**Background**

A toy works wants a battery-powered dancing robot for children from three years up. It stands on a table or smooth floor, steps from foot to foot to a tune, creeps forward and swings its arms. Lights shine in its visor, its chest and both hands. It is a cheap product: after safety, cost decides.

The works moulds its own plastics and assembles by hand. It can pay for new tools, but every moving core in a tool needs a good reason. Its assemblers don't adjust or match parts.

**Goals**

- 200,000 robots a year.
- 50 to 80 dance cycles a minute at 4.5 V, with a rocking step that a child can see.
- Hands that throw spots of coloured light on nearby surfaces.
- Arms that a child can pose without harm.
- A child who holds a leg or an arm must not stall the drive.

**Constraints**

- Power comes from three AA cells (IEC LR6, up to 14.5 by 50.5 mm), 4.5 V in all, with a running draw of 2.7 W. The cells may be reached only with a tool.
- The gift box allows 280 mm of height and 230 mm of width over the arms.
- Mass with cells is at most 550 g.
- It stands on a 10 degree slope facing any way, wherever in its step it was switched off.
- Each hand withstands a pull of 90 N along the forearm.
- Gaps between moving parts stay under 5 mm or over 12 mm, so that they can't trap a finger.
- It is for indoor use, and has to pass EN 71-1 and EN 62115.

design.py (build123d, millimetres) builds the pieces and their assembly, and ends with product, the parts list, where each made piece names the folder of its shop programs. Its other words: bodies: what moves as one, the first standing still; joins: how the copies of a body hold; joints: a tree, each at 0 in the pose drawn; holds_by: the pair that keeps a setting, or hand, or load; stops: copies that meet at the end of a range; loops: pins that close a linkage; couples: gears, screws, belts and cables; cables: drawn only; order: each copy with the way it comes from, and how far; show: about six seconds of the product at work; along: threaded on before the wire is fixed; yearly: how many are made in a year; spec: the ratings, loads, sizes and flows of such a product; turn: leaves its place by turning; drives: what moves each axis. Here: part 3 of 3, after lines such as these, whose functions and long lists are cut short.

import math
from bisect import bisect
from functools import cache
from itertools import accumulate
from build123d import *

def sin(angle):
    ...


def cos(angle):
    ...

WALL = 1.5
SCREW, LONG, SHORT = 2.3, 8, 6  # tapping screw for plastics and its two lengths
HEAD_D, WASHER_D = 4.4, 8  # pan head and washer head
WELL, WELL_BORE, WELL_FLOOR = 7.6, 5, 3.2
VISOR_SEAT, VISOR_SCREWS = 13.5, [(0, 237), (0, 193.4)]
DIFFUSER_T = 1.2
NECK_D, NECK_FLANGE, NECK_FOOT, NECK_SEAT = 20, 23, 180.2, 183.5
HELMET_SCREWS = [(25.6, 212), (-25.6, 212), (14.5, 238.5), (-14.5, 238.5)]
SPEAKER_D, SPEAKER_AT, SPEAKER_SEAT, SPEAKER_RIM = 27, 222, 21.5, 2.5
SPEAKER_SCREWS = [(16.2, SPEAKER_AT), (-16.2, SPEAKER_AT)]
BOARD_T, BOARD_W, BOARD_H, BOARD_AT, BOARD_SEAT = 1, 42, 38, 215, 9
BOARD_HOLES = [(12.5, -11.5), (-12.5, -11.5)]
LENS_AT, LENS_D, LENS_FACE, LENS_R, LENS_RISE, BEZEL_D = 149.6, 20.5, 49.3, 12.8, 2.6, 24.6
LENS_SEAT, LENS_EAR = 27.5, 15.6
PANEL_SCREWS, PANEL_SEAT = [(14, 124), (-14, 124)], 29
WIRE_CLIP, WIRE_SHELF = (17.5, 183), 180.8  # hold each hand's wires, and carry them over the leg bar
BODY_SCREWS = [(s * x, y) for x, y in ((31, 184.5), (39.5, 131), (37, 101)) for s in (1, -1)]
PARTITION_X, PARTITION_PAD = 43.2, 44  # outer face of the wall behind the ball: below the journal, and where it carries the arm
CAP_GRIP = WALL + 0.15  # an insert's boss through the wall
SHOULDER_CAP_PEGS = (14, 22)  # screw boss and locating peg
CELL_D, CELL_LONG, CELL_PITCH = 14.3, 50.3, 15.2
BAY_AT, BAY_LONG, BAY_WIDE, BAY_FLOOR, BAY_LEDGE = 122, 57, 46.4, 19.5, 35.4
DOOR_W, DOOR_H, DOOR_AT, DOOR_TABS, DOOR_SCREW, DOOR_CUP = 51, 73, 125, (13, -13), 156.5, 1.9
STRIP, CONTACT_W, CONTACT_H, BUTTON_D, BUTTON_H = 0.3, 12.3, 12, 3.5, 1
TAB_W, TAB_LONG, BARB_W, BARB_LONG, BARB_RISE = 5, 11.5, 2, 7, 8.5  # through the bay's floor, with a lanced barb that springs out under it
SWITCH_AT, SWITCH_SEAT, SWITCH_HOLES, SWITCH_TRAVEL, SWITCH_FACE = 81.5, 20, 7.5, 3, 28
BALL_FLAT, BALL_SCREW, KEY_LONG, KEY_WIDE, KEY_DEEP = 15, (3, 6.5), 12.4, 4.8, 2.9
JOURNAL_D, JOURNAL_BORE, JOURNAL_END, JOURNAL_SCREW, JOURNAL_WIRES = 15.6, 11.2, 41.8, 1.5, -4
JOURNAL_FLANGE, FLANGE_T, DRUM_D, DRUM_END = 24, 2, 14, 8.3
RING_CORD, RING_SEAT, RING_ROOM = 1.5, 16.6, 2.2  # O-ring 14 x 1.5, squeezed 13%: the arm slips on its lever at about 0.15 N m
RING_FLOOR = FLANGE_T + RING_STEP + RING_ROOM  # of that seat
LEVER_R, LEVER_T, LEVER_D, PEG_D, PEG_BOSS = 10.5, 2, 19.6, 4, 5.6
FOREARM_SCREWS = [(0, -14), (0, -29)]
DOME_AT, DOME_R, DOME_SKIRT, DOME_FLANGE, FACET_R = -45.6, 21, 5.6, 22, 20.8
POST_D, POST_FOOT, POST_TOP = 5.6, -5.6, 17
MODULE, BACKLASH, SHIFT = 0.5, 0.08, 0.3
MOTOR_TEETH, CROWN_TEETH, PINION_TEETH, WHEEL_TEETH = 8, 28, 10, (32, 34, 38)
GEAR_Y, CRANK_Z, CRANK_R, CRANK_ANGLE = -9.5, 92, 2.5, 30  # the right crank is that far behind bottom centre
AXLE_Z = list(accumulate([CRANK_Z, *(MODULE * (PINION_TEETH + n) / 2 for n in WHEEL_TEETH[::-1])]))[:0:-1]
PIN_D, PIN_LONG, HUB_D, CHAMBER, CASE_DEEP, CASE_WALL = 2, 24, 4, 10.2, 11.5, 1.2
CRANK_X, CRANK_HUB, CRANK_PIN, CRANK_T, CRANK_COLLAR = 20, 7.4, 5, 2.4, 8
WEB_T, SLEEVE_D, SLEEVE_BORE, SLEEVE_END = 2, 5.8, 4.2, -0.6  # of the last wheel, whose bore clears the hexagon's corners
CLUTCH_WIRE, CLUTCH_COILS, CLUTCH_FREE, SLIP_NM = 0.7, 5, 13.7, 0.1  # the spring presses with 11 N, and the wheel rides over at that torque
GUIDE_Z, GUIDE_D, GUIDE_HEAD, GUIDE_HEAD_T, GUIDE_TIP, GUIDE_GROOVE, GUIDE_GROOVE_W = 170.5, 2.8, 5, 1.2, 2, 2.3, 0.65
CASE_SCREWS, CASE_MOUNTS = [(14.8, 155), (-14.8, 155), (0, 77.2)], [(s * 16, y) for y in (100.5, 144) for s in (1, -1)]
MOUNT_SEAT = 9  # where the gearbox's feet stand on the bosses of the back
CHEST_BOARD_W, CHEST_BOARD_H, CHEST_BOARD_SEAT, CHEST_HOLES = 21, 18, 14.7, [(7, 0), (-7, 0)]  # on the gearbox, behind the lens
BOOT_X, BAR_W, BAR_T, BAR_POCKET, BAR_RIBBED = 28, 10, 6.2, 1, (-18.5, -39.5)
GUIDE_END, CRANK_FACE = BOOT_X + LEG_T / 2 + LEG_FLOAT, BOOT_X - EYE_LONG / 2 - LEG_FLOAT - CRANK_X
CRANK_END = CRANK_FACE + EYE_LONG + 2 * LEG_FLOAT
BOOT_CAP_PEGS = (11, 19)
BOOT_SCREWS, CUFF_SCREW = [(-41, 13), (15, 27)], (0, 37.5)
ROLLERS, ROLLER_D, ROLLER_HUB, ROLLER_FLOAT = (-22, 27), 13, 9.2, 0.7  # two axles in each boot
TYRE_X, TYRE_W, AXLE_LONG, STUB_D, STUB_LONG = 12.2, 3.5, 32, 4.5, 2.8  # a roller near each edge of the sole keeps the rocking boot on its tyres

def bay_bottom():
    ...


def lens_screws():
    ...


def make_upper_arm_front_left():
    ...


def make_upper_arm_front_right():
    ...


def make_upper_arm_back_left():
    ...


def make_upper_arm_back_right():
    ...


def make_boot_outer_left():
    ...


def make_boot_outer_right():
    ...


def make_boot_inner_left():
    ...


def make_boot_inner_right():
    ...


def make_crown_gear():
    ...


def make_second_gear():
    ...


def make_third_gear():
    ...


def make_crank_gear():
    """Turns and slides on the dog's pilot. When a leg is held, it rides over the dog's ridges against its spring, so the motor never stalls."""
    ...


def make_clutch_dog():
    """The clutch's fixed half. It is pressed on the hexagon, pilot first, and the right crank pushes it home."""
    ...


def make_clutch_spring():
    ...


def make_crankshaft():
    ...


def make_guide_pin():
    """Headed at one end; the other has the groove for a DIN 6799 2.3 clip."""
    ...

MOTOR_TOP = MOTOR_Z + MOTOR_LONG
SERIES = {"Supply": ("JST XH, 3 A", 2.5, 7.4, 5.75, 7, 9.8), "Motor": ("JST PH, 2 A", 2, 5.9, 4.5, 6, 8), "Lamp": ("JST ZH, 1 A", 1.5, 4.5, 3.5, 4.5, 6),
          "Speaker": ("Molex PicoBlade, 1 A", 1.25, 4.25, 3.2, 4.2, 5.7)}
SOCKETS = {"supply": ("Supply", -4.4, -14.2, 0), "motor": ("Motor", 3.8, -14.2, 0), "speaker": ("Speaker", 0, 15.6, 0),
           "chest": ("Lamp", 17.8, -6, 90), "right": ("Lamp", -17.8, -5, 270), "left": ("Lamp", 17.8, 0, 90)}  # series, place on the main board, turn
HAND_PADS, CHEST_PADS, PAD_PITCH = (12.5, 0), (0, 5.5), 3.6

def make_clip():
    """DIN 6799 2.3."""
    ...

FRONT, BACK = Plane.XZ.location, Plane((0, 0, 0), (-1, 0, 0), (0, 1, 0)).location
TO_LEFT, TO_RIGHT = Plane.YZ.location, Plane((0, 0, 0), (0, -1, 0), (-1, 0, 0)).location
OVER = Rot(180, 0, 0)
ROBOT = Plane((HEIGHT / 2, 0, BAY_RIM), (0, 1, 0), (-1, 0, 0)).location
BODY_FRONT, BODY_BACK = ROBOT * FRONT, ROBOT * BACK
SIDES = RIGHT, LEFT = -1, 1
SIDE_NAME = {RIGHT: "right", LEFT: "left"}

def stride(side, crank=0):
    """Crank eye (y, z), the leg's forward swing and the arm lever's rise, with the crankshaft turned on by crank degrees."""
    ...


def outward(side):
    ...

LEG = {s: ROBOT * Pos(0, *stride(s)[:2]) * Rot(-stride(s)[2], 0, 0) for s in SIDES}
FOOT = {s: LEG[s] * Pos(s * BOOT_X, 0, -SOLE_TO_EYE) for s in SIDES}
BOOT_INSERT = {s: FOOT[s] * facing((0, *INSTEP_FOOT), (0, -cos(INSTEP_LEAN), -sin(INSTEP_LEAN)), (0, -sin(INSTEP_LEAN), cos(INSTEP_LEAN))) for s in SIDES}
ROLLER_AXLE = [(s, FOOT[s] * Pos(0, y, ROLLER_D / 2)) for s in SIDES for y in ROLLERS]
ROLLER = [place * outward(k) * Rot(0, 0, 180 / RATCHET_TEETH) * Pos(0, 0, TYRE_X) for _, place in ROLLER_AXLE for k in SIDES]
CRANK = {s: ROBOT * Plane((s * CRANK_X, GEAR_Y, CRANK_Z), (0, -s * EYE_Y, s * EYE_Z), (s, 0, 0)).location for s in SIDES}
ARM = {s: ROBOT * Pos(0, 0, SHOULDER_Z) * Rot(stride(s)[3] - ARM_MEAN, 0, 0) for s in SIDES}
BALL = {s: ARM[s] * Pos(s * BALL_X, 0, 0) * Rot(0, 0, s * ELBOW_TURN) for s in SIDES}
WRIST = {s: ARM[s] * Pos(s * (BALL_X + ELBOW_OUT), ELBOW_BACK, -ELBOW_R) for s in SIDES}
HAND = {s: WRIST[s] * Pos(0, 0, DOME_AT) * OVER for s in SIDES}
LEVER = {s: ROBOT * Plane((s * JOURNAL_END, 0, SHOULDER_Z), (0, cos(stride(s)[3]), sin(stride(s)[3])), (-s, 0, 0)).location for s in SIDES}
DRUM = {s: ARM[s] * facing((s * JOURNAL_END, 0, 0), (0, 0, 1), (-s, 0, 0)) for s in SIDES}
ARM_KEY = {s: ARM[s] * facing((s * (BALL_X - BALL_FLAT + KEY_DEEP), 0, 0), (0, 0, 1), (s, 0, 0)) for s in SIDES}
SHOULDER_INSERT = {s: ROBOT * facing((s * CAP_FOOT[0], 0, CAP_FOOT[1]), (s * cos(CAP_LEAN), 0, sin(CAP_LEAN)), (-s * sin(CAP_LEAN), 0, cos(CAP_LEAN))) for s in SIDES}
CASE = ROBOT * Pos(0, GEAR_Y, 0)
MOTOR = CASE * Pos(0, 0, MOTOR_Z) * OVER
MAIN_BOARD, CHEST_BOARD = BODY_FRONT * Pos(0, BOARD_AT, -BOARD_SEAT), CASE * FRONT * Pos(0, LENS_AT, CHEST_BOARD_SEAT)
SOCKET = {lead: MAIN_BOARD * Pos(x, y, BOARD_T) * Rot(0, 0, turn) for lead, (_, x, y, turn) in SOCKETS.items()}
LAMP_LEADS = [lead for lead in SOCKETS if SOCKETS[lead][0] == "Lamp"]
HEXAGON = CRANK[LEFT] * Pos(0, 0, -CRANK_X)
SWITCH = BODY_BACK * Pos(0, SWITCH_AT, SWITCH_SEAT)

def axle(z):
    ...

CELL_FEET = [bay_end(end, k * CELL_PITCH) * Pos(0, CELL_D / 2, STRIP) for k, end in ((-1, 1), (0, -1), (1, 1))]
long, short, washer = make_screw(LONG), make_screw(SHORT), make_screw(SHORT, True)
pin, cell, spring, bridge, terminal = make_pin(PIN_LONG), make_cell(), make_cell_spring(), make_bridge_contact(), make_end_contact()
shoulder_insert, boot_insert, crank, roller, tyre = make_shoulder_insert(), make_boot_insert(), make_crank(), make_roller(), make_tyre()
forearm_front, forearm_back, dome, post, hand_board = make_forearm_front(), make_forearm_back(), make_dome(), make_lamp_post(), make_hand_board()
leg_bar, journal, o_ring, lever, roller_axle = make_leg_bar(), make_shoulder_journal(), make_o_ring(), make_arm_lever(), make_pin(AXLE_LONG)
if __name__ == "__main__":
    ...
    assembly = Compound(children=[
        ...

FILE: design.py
        axle(AXLE_Z[0]) * make_crown_gear(),  # Crown gear-1
        axle(AXLE_Z[1]) * make_second_gear(),  # Second gear-1
        axle(AXLE_Z[2]) * make_third_gear(),  # Third gear-1
        axle(CRANK_Z) * OVER * make_crank_gear(),  # Crank gear-1
        HEXAGON * make_clutch_dog(),  # Clutch dog-1
        axle(CRANK_Z) * Pos(0, 0, SLEEVE_END) * make_clutch_spring(),  # Clutch spring-1
        HEXAGON * make_crankshaft(),  # Crankshaft-1
        *[axle(z) * Pos(0, 0, -PIN_LONG / 2) * pin for z in AXLE_Z],  # Pin
        *[CRANK[s] * crank for s in SIDES],  # Crank
        axle(GUIDE_Z) * make_guide_pin(),  # Guide pin-1
        axle(GUIDE_Z) * Pos(0, 0, -GUIDE_END - 0.62) * make_clip(),  # Guide clip-1
        *[LEG[s] * Pos(s * BOOT_X, 0, 0) * TO_LEFT * leg_bar for s in SIDES],  # Leg bar
        FOOT[RIGHT] * TO_RIGHT * make_boot_outer_right(),  # Boot outer right-1
        FOOT[RIGHT] * TO_LEFT * make_boot_inner_right(),  # Boot inner right-1
        FOOT[LEFT] * TO_LEFT * make_boot_outer_left(),  # Boot outer left-1
        FOOT[LEFT] * TO_RIGHT * make_boot_inner_left(),  # Boot inner left-1
        *[BOOT_INSERT[s] * boot_insert for s in SIDES],  # Boot insert
        *[place * roller for place in ROLLER],  # Roller
        *[place * tyre for place in ROLLER],  # Tyre
        *[place * TO_LEFT * Pos(0, 0, -AXLE_LONG / 2) * roller_axle for _, place in ROLLER_AXLE],  # Axle
        BALL[RIGHT] * FRONT * make_upper_arm_front_right(),  # Upper arm front right-1
        BALL[RIGHT] * BACK * make_upper_arm_back_right(),  # Upper arm back right-1
        BALL[LEFT] * FRONT * make_upper_arm_front_left(),  # Upper arm front left-1
        BALL[LEFT] * BACK * make_upper_arm_back_left(),  # Upper arm back left-1
        *[DRUM[s] * journal for s in SIDES],  # Shoulder journal
        *[DRUM[s] * Pos(0, 0, RING_FLOOR - 1) * o_ring for s in SIDES],  # Friction ring
        *[LEVER[s] * lever for s in SIDES],  # Arm lever
        *[WRIST[s] * FRONT * forearm_front for s in SIDES],  # Forearm front
        *[WRIST[s] * BACK * forearm_back for s in SIDES],  # Forearm back
        *[HAND[s] * dome for s in SIDES],  # Dome
        *[HAND[s] * Pos(0, 0, POST_FOOT) * post for s in SIDES],  # Lamp post
        *[HAND[s] * Pos(0, 0, POST_FOOT - BOARD_T) * hand_board for s in SIDES],  # Hand board
        *[BODY_BACK * Pos(x, y, WELL_FLOOR) * long for x, y in BODY_SCREWS],  # Body screw
        *[BODY_BACK * Pos(x, y, WELL_FLOOR) * long for x, y in HELMET_SCREWS],  # Helmet screw
        *[BODY_FRONT * Pos(x, y, VISOR_SEAT - DIFFUSER_T) * OVER * long for x, y in VISOR_SCREWS],  # Visor screw
        *[BODY_FRONT * Pos(x, LENS_AT + y, LENS_SEAT) * OVER * short for x, y in lens_screws()],  # Lens screw
        *[BODY_FRONT * Pos(x, y, PANEL_SEAT - WALL) * OVER * short for x, y in PANEL_SCREWS],  # Panel screw
        *[MAIN_BOARD * Pos(x, y, BOARD_T) * short for x, y in BOARD_HOLES],  # Board screw
        *[CHEST_BOARD * Pos(x, y, BOARD_T) * short for x, y in CHEST_HOLES],  # Board screw
        *[SWITCH * Pos(s * SWITCH_HOLES, 0, -0.5) * OVER * short for s in SIDES],  # Switch screw
        BODY_BACK * Pos(0, DOOR_SCREW, BAY_LEDGE - 0.3) * long,  # Door screw-1
        *[CASE * FRONT * Pos(x, y, WELL_FLOOR) * long for x, y in CASE_SCREWS],  # Gearbox screw
        *[CASE * BACK * Pos(x, y, MOUNT_SEAT - GEAR_Y - WELL_FLOOR) * OVER * long for x, y in CASE_MOUNTS],  # Mounting screw
        *[FOOT[s] * outward(-s) * Pos(-s * x, y, z + WELL_FLOOR) * long for s in SIDES for x, y, z in (*((*p, 0) for p in BOOT_SCREWS), (*CUFF_SCREW, BAR_W / 2))],  # Boot screw
        *[BALL[s] * BACK * Pos(-s * BALL_SCREW[0], BALL_SCREW[1], WELL_FLOOR) * long for s in SIDES],  # Upper arm screw
        *[ARM_KEY[s] * Pos(0, JOURNAL_SCREW) * washer for s in SIDES],  # Lever screw
        *[WRIST[s] * BACK * Pos(x, y, WELL_FLOOR) * long for s in SIDES for x, y in FOREARM_SCREWS],  # Forearm screw
        *[HAND[s] * place * long for s in SIDES for place in (Pos(0, 0, POST_FOOT - BOARD_T) * OVER, Pos(0, 0, POST_TOP + 1.5))],  # Hand screw
        *[BODY_BACK * Pos(x, y, SPEAKER_SEAT - SPEAKER_RIM) * OVER * washer for x, y in SPEAKER_SCREWS],  # Speaker screw
        *[CRANK[s] * Pos(CRANK_R, 0, CRANK_END) * washer for s in SIDES],  # Crank screw
        *[SHOULDER_INSERT[s] * Pos(0, SHOULDER_CAP_PEGS[0], -CAP_GRIP) * OVER * washer for s in SIDES],  # Insert screw
        *[BOOT_INSERT[s] * Pos(0, BOOT_CAP_PEGS[0], -CAP_GRIP) * OVER * washer for s in SIDES],  # Insert screw
    ])


# ---------------------------------------------------------------- product
def spot(place, x=0, y=0, z=0):
    return [round(v, 3) for v in (place * Pos(x, y, z)).position]


def way(place, x, y, z):
    return [round(b - a, 4) for a, b in zip(place.position, (place * Pos(x, y, z)).position)]


def copies(name, *numbers):
    return [f"{name}-{n}" for n in numbers]


def made(material, finish, *names):
    return {name: {"folder": name.lower().replace(" ", "_"), "material": material, "finish": finish} for name in names}


def bought(what, *names, **more):
    return {name: {"bought": what, **more} for name in names}


def put(names, towards=None, travel=30):
    step = {"put": [names] if isinstance(names, str) else names}
    return {**step, "from": towards, "travel": travel} if towards else step


def wire(colour, *stations):
    """A 28 AWG stranded lead through stations of (body, point)."""
    points = [Vector(*p) for _, p in stations]
    ways = [((b - p).normalized() if b is not p else Vector()) + ((p - a).normalized() if a is not p else Vector()) for a, p, b in zip(points[:1] + points, points, points[1:] + points[-1:])]
    return {"d": 0.9, "finish": f"{colour} plastic", "through": [[body, list(p), [round(v, 3) for v in w.normalized()]] for (body, p), w in zip(stations, ways)]}


def in_trunk(*points):
    return [("trunk", spot(ROBOT, *p)) for p in points]


def from_plug(lead, k):
    """Way k (-1 or 1) of a plug on the main board, and the straight bit of wire above it."""
    _, pitch, *_, mated = SERIES[SOCKETS[lead][0]]
    return [("trunk", spot(SOCKET[lead], k * pitch / 2, 0, mated + z)) for z in (0, 1.5)]


def from_board(lead, k, lane):
    """From a plug down through the neck, in a lane of its own."""
    series, x, y, turn = SOCKETS[lead]
    x, z, bend = x + k * SERIES[series][1] / 2 * cos(turn), BOARD_AT + y, BOARD_SEAT - BOARD_T - SERIES[series][-1] - 4.5
    sweep = [(x + k * 0.5 * abs(sin(turn)), bend - (lead == "left") * 1.2, z - 3.5), ((x + lane[0]) / 2 + k * 0.3, (bend + lane[1]) / 2, 194 + 3 * abs(sin(turn)))]
    return [*from_plug(lead, k), *in_trunk(*sweep, (*lane, 188), (*lane, NECK_FOOT - 1))]


def hand_wire(s, k):
    arm, d = f"{SIDE_NAME[s]} arm", 0.5 * k
    pad = (HAND_PADS[0], k * PAD_PITCH / 2)
    return wire("red" if k < 0 else "black", *from_board(SIDE_NAME[s], k, (s * 6.5, 1 + d)),
                *in_trunk((s * 10, 1 + d, 176.5), (s * 13.4, 1 + d, 180), *((s * (WIRE_CLIP[0] + x), 1 + d, WIRE_CLIP[1]) for x in (-1.5, 1.5, 5.5)), (s * 26.7, 1 + d, 180.5), (s * 30.6, 1 + d, 175.5), (s * 31.2, d, 167.5)),
                *((arm, spot(ARM_KEY[s], -s * d, y, z)) for y, z in ((0, -15), (JOURNAL_WIRES, -8), (JOURNAL_WIRES, 2))), (arm, spot(BALL[s], -s * 2, d + 1, -1)), (arm, spot(BALL[s], s * 13, d, -7)),
                (arm, spot(WRIST[s], 2, d, -3)), (arm, spot(WRIST[s], 7.5, d, -14)), (arm, spot(HAND[s], *pad, POST_FOOT - 8)), (arm, spot(HAND[s], *pad, POST_FOOT - BOARD_T)))


def rolled_in(group, z, above, shaft):
    """A wheel rolls into the teeth of the pinion above it as its shaft drops into the seat."""
    pitch_point = above - MODULE * PINION_TEETH / 2
    return {"put": [group], "turn": {"at": spot(CASE, z=pitch_point), "axis": ACROSS, "angle": -round(math.degrees((shaft / 2 + 0.1) / (pitch_point - z)), 1)},
            "path": [way(ROBOT, 0, 0, -0.85), way(ROBOT, 0, -24, 0)]}


def arm_steps(s, n):
    side, back, down = SIDE_NAME[s], way(WRIST[s], 0, 1, 0), way(HAND[s], 0, 0, 1)
    up, front, inward = [-v for v in down], [-v for v in back], way(ROBOT, -s, 0, 0)
    return [
        {"group": f"{side} hand", "steps": [put(f"Lamp post-{n}"), put(f"Hand board-{n}", up, 10), put(f"Hand screw-{2 * n - 1}", up, 12), put(f"Dome-{n}", down), put(f"Hand screw-{2 * n}", down, 14)]},
        {"group": f"{side} arm", "steps": [
            put(f"Upper arm back {side}-1"), put(f"Shoulder journal-{n}", inward, 10), put(f"Lever screw-{n}", way(ROBOT, s, 0, 0), 8),
            put(f"Friction ring-{n}", inward, 10), put(f"Arm lever-{n}", inward, 10), put(f"Upper arm front {side}-1", way(BALL[s], 0, -1, 0)),
            put(f"Upper arm screw-{n}", way(BALL[s], 0, 1, 0)), put(f"Forearm back-{n}", back), put(f"@{side} hand", front, 50), put(f"Forearm front-{n}", front),
            put(copies("Forearm screw", 2 * n - 1, 2 * n), back)]}]


def leg_steps(s, n):
    side, inward, under = SIDE_NAME[s], way(ROBOT, -s, 0, 0), way(BOOT_INSERT[s], 0, 0, -1)
    return [
        *({"group": f"wheel {k}", "steps": [put(f"Roller-{k}"), put(f"Tyre-{k}", way(ROLLER[k - 1], 0, 0, -1), 10)]} for k in range(4 * n - 3, 4 * n + 1)),
        *({"group": f"roller {k}", "steps": [put(f"Axle-{k}"), put(f"@wheel {2 * k - 1}", BACK_ACROSS, 10), put(f"@wheel {2 * k}", ACROSS, 10)]} for k in (2 * n - 1, 2 * n)),
        {"group": f"{side} boot insert", "steps": [put(f"Boot insert-{n}"), put(f"Insert screw-{2 + n}", under, 10)]},
        {"group": f"{side} leg", "steps": [
            put(f"Boot outer {side}-1"), put(f"@roller {2 * n - 1}", inward), put(f"@roller {2 * n}", inward), put(f"@{side} boot insert", inward), put(f"Leg bar-{n}", inward),
            put(f"Boot inner {side}-1", inward), put(copies("Boot screw", 3 * n - 2, 3 * n - 1, 3 * n), inward, 36)]}]


def turned_through(s, k):
    values = [stride(s, crank)[k] - stride(s)[k] for crank in range(0, 360, 3)]
    return [round(min(values) - 0.3, 1), round(max(values) + 0.3, 1)]


AHEAD, BEHIND, ACROSS, BACK_ACROSS, UP, DOWN = (way(ROBOT, *v) for v in ((0, -1, 0), (0, 1, 0), (1, 0, 0), (-1, 0, 0), (0, 0, 1), (0, 0, -1)))
BLUE, BLACK = "#0a84f0 plastic", "#101012 plastic"
MOTOR_NAME, SWITCH_NAME = "brushed DC motor, size 130, 3 to 6 V, 9000 rpm", "panel slide switch SPDT, 15 mm hole pitch, 2 A 30 V"
RATIO = CROWN_TEETH / MOTOR_TEETH * math.prod(WHEEL_TEETH) / PINION_TEETH ** 3  # 145 : 1
MOTOR_RPM, MOTOR_NM, MOTOR_OHMS, GEAR_EFFICIENCY = 9000, 0.001, 4, 0.62  # at 4.5 V
NUMBERED = ((RIGHT, 1), (LEFT, 2))
PIN_AT = {s: spot(LEG[s], s * BOOT_X) for s in SIDES}
TAG_Y = BAY_FLOOR - TAB_LONG + 1
CONNECTORS = [(SOCKETS[lead][0], LAMP_LEADS.index(lead) + 1 if lead in LAMP_LEADS else 1, lead) for lead in SOCKETS]

product = {
    "name": "Dancing light-up toy robot",
    "yearly": 200000,
    "pieces": {
        **made("ABS", BLUE, "Body back", "Body front", "Helmet front", "Helmet back", "Cell door", "Lamp post", "Leg bar",
               *(f"{piece} {side}" for piece in ("Boot outer", "Boot inner", "Upper arm front", "Upper arm back") for side in SIDE_NAME.values())),
        **made("ABS", BLACK, "Abdomen panel", "Shoulder insert", "Boot insert", "Forearm front", "Forearm back", "Gearbox back", "Gearbox front", "Switch cap"),
        **made("PC", "#0b0b12 plastic", "Visor"),
        **made("PC", "clear", "Dome", "Diffuser"),
        **made("PC", "#8c1016 plastic", "Chest lens"),
        **made("acetal (POM)", "white plastic", "Motor pinion", "Crown gear", "Second gear", "Third gear", "Crank gear", "Clutch dog", "Crank", "Shoulder journal", "Arm lever", "Roller"),
        **made("TPE", "black rubber", "Tyre"),
        **made("cold-heading steel C10C", "zinc steel", "Guide pin"),
        **made("free-cutting steel 11SMnPb30", "zinc steel", "Crankshaft"),
        **made("brass C260", "nickel", "Bridge contact", "End contact"),
        **made("spring steel", "nickel", "Cell spring", "Clutch spring"),
        **made("FR4", "green plastic", "Main board", "Chest board"),
        **made("FR4", "#8a5a3c plastic", "Hand board"),
        **bought(MOTOR_NAME, "Motor", finish="zinc steel", grams=16),
        **bought(MOTOR_NAME, "Motor shaft", finish="steel", grams=1),
        **bought(SWITCH_NAME, "Switch", finish="zinc steel", material="steel", grams=1),
        **bought(SWITCH_NAME, "Switch slider", finish="black plastic", material="acetal (POM)", grams=0.1),
        **bought("speaker 27 mm, 8 ohm 0.5 W", "Speaker", finish="zinc steel", material="steel", grams=5),
        **bought("CELL AA", "Cell", grams=23),
        **bought(f"ISO2338 {PIN_D}x{PIN_LONG}", "Pin"),
        **bought(f"ISO2338 {PIN_D}x{AXLE_LONG}", "Axle"),
        **bought(f"ORING {DRUM_D}x{RING_CORD}", "Friction ring", material="rubber NBR"),
        **{f"{series} {part}": {"bought": f"2-way {what}, {name}", "finish": "white plastic", "material": "PA6"}
           for series, (name, *_) in SERIES.items() for part, what in (("socket", "board socket"), ("plug", "crimp plug"))},
        **bought(f"DIN6799 {GUIDE_GROOVE}", "Guide clip"),
        **bought("nylon screw retaining washer for 2.3 mm", "Screw retainer", finish="white plastic", material="PA6", grams=0.01),
        **bought(f"TAPPING {SCREW}x{LONG}", *(f"{place} screw" for place in ("Body", "Helmet", "Visor", "Door", "Gearbox", "Mounting", "Boot", "Upper arm", "Forearm", "Hand"))),
        **bought(f"TAPPING {SCREW}x{SHORT}", "Lens screw", "Panel screw", "Board screw", "Switch screw"),
        **bought(f"washer-head tapping screw {SCREW} x {SHORT}, head {WASHER_D}", "Speaker screw", "Crank screw", "Lever screw", "Insert screw", finish="zinc steel", material="steel", grams=0.5,
                 threads=[{"male": True, "d": SCREW, "pitch": -1, "from": [0, 0, 0], "to": [0, 0, -SHORT]}]),
    },
    # The slip clutch in the last wheel and the friction ring in each shoulder give only when a child holds a limb, and turn with their body otherwise
    "bodies": {
        "trunk": ["Body back-1"],
        "crankshaft": ["Crankshaft-1", "Crank gear-1", "Clutch dog-1", "Clutch spring-1", *copies("Crank", 1, 2), *copies("Crank screw", 1, 2)],
        "third gear": ["Third gear-1"], "second gear": ["Second gear-1"], "crown gear": ["Crown gear-1"], "rotor": ["Motor shaft-1", "Motor pinion-1"],
        **{f"{SIDE_NAME[s]} leg": [*(f"{piece} {SIDE_NAME[s]}-1" for piece in ("Boot outer", "Boot inner")), f"Leg bar-{n}", f"Boot insert-{n}", f"Insert screw-{2 + n}",
                                   *copies("Boot screw", 3 * n - 2, 3 * n - 1, 3 * n)] for s, n in NUMBERED},
        **{f"{SIDE_NAME[s]} arm": [*(f"{piece} {SIDE_NAME[s]}-1" for piece in ("Upper arm front", "Upper arm back")), *copies("Forearm screw", 2 * n - 1, 2 * n), *copies("Hand screw", 2 * n - 1, 2 * n),
                                   *(f"{piece}-{n}" for piece in ("Shoulder journal", "Friction ring", "Arm lever", "Lever screw", "Upper arm screw", "Forearm front", "Forearm back", "Dome", "Lamp post", "Hand board"))] for s, n in NUMBERED},
        **{f"roller {k}": [f"Axle-{k}", *copies("Roller", 2 * k - 1, 2 * k), *copies("Tyre", 2 * k - 1, 2 * k)] for k in range(1, 5)},
        "slider": ["Switch slider-1", "Switch cap-1"],
    },
    "joins": [
        ["Motor pinion-1", "Motor shaft-1", "press"], *([name, "Crankshaft-1", "press"] for name in ("Clutch dog-1", *copies("Crank", 1, 2))),
        *([f"Roller-{k}", other, "press"] for k in range(1, 9) for other in (f"Tyre-{k}", f"Axle-{(k + 1) // 2}")),
        *([f"Friction ring-{n}", f"{piece}-{n}", "press"] for n in (1, 2) for piece in ("Shoulder journal", "Arm lever")),
        *([contact, "Body back-1", "snap"] for contact in (*copies("Bridge contact", 1, 2), *copies("End contact", 1, 2))),
        *(join for series, n, _ in CONNECTORS for join in ([f"{series} socket-{n}", "Main board-1", "solder"], [f"{series} plug-{n}", f"{series} socket-{n}", "press"])),
        ["Cell spring-1", "Bridge contact-1", "solder"], ["Cell spring-2", "Bridge contact-2", "solder"], ["Cell spring-3", "End contact-1", "solder"],  # soft solder
        ["Switch cap-1", "Switch slider-1", "press"],
    ],
    # All bearings are plain greased holes. The robot dances standing: it rocks 5 degrees to each side, and steps forward on its one-way rollers.
    "joints": [
        {"name": "crank", "type": "hinge", "on": "trunk", "moves": "crankshaft", "at": spot(CASE, z=CRANK_Z), "axis": ACROSS},
        *({"name": name, "type": "hinge", "on": "trunk", "moves": name, "at": spot(CASE, z=z), "axis": ACROSS} for name, z in zip(("crown gear", "second gear", "third gear"), AXLE_Z)),
        {"name": "rotor", "type": "hinge", "on": "trunk", "moves": "rotor", "at": spot(MOTOR), "axis": UP},
        *({"name": f"{SIDE_NAME[s]} hip", "type": "hinge", "on": "crankshaft", "moves": f"{SIDE_NAME[s]} leg", "at": PIN_AT[s], "axis": ACROSS} for s in SIDES),
        *({"name": f"{SIDE_NAME[s]} shoulder", "type": "hinge", "on": "trunk", "moves": f"{SIDE_NAME[s]} arm", "at": spot(ARM[s], s * PARTITION_X), "axis": ACROSS,
           "range": turned_through(s, 3)} for s in SIDES),  # the range is what the linkage gives; the lever's stops lie 4 degrees beyond
        *({"name": f"roller {k}", "type": "turn-slide", "on": f"{SIDE_NAME[s]} leg", "moves": f"roller {k}", "at": spot(place), "axis": way(FOOT[s], 0, -1, 0), "about": ACROSS,
           "range": {"slide": [0, ROLLER_FLOAT]}, "holds_by": "load"} for k, (s, place) in enumerate(ROLLER_AXLE, 1)),  # at the front of its slot the ratchet catches and it turns no more
        {"name": "switch", "type": "slide", "on": "trunk", "moves": "slider", "at": spot(SWITCH), "axis": ACROSS, "range": [0, SWITCH_TRAVEL], "holds_by": ["Switch slider-1", "Switch-1"]},
    ],
    "stops": [{"joint": "switch", "at": at, "between": ["Switch slider-1", "Switch-1"]} for at in (0, SWITCH_TRAVEL)],
    "loops": [
        *({"between": [f"{SIDE_NAME[s]} leg", "trunk"], "type": "slot", "at": spot(CASE, s * BOOT_X, 0, GUIDE_Z), "axis": ACROSS, "along": way(LEG[s], 0, 0, 1)} for s in SIDES),
        *({"between": [f"{SIDE_NAME[s]} leg", f"{SIDE_NAME[s]} arm"], "type": "slot", "at": spot(LEVER[s], LEVER_R, 0, JOURNAL_END - BOOT_X), "axis": ACROSS,
           "along": way(LEG[s], 0, 1, 0)} for s in SIDES),
    ],
    "couples": [
        {"follows": "third gear", "drive": "crank", "ratio": -WHEEL_TEETH[2] / PINION_TEETH, "between": ["Third gear-1", "Crank gear-1"]},
        {"follows": "second gear", "drive": "third gear", "ratio": -WHEEL_TEETH[1] / PINION_TEETH, "between": ["Second gear-1", "Third gear-1"]},
        {"follows": "crown gear", "drive": "second gear", "ratio": -WHEEL_TEETH[0] / PINION_TEETH, "between": ["Crown gear-1", "Second gear-1"]},
        {"follows": "rotor", "drive": "crown gear", "ratio": -CROWN_TEETH / MOTOR_TEETH, "between": ["Motor pinion-1", "Crown gear-1"]},
    ],
    "drives": [{"joint": "crank", "by": ["Motor-1", "Motor shaft-1"], "rated": round(MOTOR_NM * RATIO * GEAR_EFFICIENCY, 3), "peak": SLIP_NM, "speed": round(6 * MOTOR_RPM / RATIO)}],
    # One rail: three AA cells, 4.5 V; 0.6 A running, 0.8 A while the clutch slips, and 1.5 A at most as the 4 ohm motor starts. It runs through the 2 A slide switch (the only stop)
    # and the 3 A plug J1 to the main board, its 1.5 A resettable fuse and MOSFET Q4, which blocks cells put in backwards.
    # Motor: low-side MOSFET Q1, from the 2 A plug J2, blue and yellow leads. Speaker: the sound chip's PWM output through MOSFET Q3, from J3, green leads.
    # Lamps: blue D1 on the main board; chest (J4) and both hands (J5, J6) through Q2, red and black leads. No brakes, encoders or sensors.
    "cables": [
        wire("red", *in_trunk((CELL_PITCH, TAG_Y, bay_bottom() + STRIP / 2), (CELL_PITCH - 3, 8, 90), (5, 8, 86), (3, SWITCH_SEAT - 8, SWITCH_AT))),
        wire("red", *from_board("supply", -1, (-3.5, 3.5)), *in_trunk((-3, 9, 160), (-3, 9, 95), (-1, 8.5, 85), (0, SWITCH_SEAT - 8, SWITCH_AT))),
        wire("black", *from_board("supply", 1, (-2, 4.5)), *in_trunk((-7, 10, 165), (-13, 8.5, 155), (-CELL_PITCH, TAG_Y, bay_bottom() + BAY_LONG - STRIP / 2))),
        *(wire(colour, *from_board("motor", k, (1 + k * 1.2, 1)), *in_trunk((k * 8, 1, 173), (k * 14.5, -2.5, 167.5), (k * 14.5, GEAR_Y + 2.5, MOTOR_TOP + 1.2), (k * 11, GEAR_Y + 1, MOTOR_TOP + 1.2),
                                                                           (k * 7.4, GEAR_Y + 3.85, MOTOR_TOP + 1.2))) for k, colour in ((-1, "blue"), (1, "yellow"))),
        *(wire(colour, *from_board("chest", k, (3.5 + 0.6 * k, -3.5)), *in_trunk((3.5 + 0.6 * k, -10, 175.5), (4.5 + 0.6 * k, -19, 174), (4.5 + 0.6 * k, -22.4, 168), (k * PAD_PITCH / 2, -22, LENS_AT + CHEST_PADS[1] + 2.5),
                                                                                (k * PAD_PITCH / 2, GEAR_Y - CHEST_BOARD_SEAT, LENS_AT + CHEST_PADS[1]))) for k, colour in ((-1, "red"), (1, "black"))),
        *(wire("green", *from_plug("speaker", k), *in_trunk((k, -1.5, SPEAKER_AT + 12), (k * 1.5, 3, SPEAKER_AT + 14.5), (k * 2, 11, SPEAKER_AT + 13.5), (k * 2.5, SPEAKER_SEAT - SPEAKER_RIM - 0.6, SPEAKER_AT + 10.5)))
          for k in (-1, 1)),
        *(hand_wire(s, k) for s in SIDES for k in (-1, 1)),
    ],
    # Arms, mechanism, back and speaker are each built with their leads on, and can be tried alone. All plugs go into the main board while the helmet is open; neither front shell carries a lead.
    "order": [
        *(step for s, n in NUMBERED for step in (*leg_steps(s, n), *arm_steps(s, n))),
        {"group": "motor", "steps": [put(["Motor-1", "Motor shaft-1"]), put("Motor pinion-1", DOWN, 8)]},
        {"group": "crankshaft", "steps": [
            put("Crankshaft-1"), put("Crank-2", ACROSS, 14), put("Clutch spring-1", BACK_ACROSS, 34), put("Crank gear-1", BACK_ACROSS), put("Clutch dog-1", BACK_ACROSS, 20), put("Crank-1", BACK_ACROSS, 14)]},
        *({"group": name.lower(), "steps": [put(f"Pin-{k}"), put(f"{name}-1", ACROSS, PIN_LONG)]} for k, name in enumerate(("Crown gear", "Second gear", "Third gear"), 1)),
        {"group": "first stage", "steps": [put("@motor"), put("@crown gear", DOWN, 12)]},
        {"group": "mechanism", "steps": [
            put("Gearbox back-1"), put("@first stage", AHEAD), rolled_in("@second gear", AXLE_Z[1], AXLE_Z[0], PIN_D), rolled_in("@third gear", AXLE_Z[2], AXLE_Z[1], PIN_D),
            rolled_in("@crankshaft", CRANK_Z, AXLE_Z[2], CRANK_HUB), put("Gearbox front-1", AHEAD),
            put(copies("Gearbox screw", 1, 2, 3), AHEAD, 22), put("Chest board-1", AHEAD, 10), put(copies("Board screw", 3, 4), AHEAD, 12), put("@right leg", BACK_ACROSS), put("@left leg", ACROSS),
            put("Crank screw-1", BACK_ACROSS, 14), put("Crank screw-2", ACROSS, 14), put("Guide pin-1", ACROSS, 66), put("Guide clip-1", AHEAD, 14)]},
        {"group": "face", "steps": [put("Helmet front-1"), put("Visor-1", BEHIND, 36), put("Diffuser-1", BEHIND, 20), put(copies("Visor screw", 1, 2), BEHIND, 24)]},
        {"group": "main board", "steps": [put("Main board-1"), put([f"{series} socket-{n}" for series, n, _ in CONNECTORS], AHEAD, 6)]},
        {"group": "back of the head", "steps": [
            put("Helmet back-1"), put("Speaker-1", AHEAD), put(copies("Speaker screw", 1, 2), AHEAD), put("@main board", AHEAD, 14), put(copies("Board screw", 1, 2), AHEAD, 18),
            put("Speaker plug-1", AHEAD, 10)]},
        {"group": "front", "steps": [
            put("Body front-1"), put("Abdomen panel-1", AHEAD, 56), put(copies("Panel screw", 1, 2), BEHIND, 40), put("Chest lens-1", BEHIND, 56), put(copies("Lens screw", 1, 2), BEHIND, 40)]},
        *({"group": f"{SIDE_NAME[s]} shoulder insert", "steps": [put(f"Shoulder insert-{n}"), put(f"Insert screw-{n}", way(SHOULDER_INSERT[s], 0, 0, -1), 10)]} for s, n in NUMBERED),
        *({"group": f"contact {k}", "steps": [put(plate), put(f"Cell spring-{k}", way(CELL_FEET[k - 1], 0, 0, 1), 6)]} for k, plate in enumerate(("Bridge contact-1", "Bridge contact-2", "End contact-1"), 1)),
        {"group": "switch", "steps": [put(["Switch-1", "Switch slider-1"]), put("Switch cap-1", BEHIND, 6)]},
        {"group": "door", "steps": [put("Cell door-1"), put("Door screw-1", BEHIND, 12), put("Screw retainer-1", AHEAD, 8)]},
        put("Body back-1"), *(put(name, BEHIND, 26) for name in ("@contact 1", "@contact 2", "@contact 3", "End contact-2")),
        put("@switch", AHEAD, 36), put(copies("Switch screw", 1, 2), AHEAD),
        put("@right arm", AHEAD, 60), put("@left arm", AHEAD, 60), put("@mechanism", AHEAD, 50), put(copies("Mounting screw", 1, 2, 3, 4), AHEAD, 36),
        put("@back of the head", AHEAD, 50), put([f"{series} plug-{n}" for series, n, lead in CONNECTORS if lead != "speaker"], AHEAD, 12), put("@face", AHEAD),
        put("@right shoulder insert", AHEAD), put("@left shoulder insert", AHEAD), put("@front", AHEAD, 70),
        put(copies("Body screw", *range(1, 7)), BEHIND, 44), put(copies("Helmet screw", 1, 2, 3, 4), BEHIND, 36),
        put(copies("Cell", 1, 2, 3), BEHIND, 20),
        {**put("@door", BEHIND, 12), "turn": {"at": spot(ROBOT, 0, BAY_LEDGE, DOOR_AT - DOOR_H / 2), "axis": ACROSS, "angle": -25}, "path": [way(ROBOT, 0, 1.2, 2.6), way(ROBOT, 0, 20, 0)]},
    ],
    "show": [{"move": {"switch": SWITCH_TRAVEL}, "seconds": 0.4}, {"light": True, "seconds": 0.4}, {"move": {"crank": 5 * 360}, "seconds": 4.8, "steady": True}, {"move": {"switch": 0}, "seconds": 0.4},
             {"light": False, "seconds": 0.2}],
    "spec": {"grams": 400, "volts": 4.5, "watts": 2.7, "use": "toy", "rpm": MOTOR_RPM,
             "loads": [{"on": f"Dome-{n}", "newtons": 90, "way": way(HAND[s], 0, 0, 1), "at": spot(HAND[s], z=DOME_R - 1.2)} for s, n in NUMBERED]},  # a toy's pull test
}
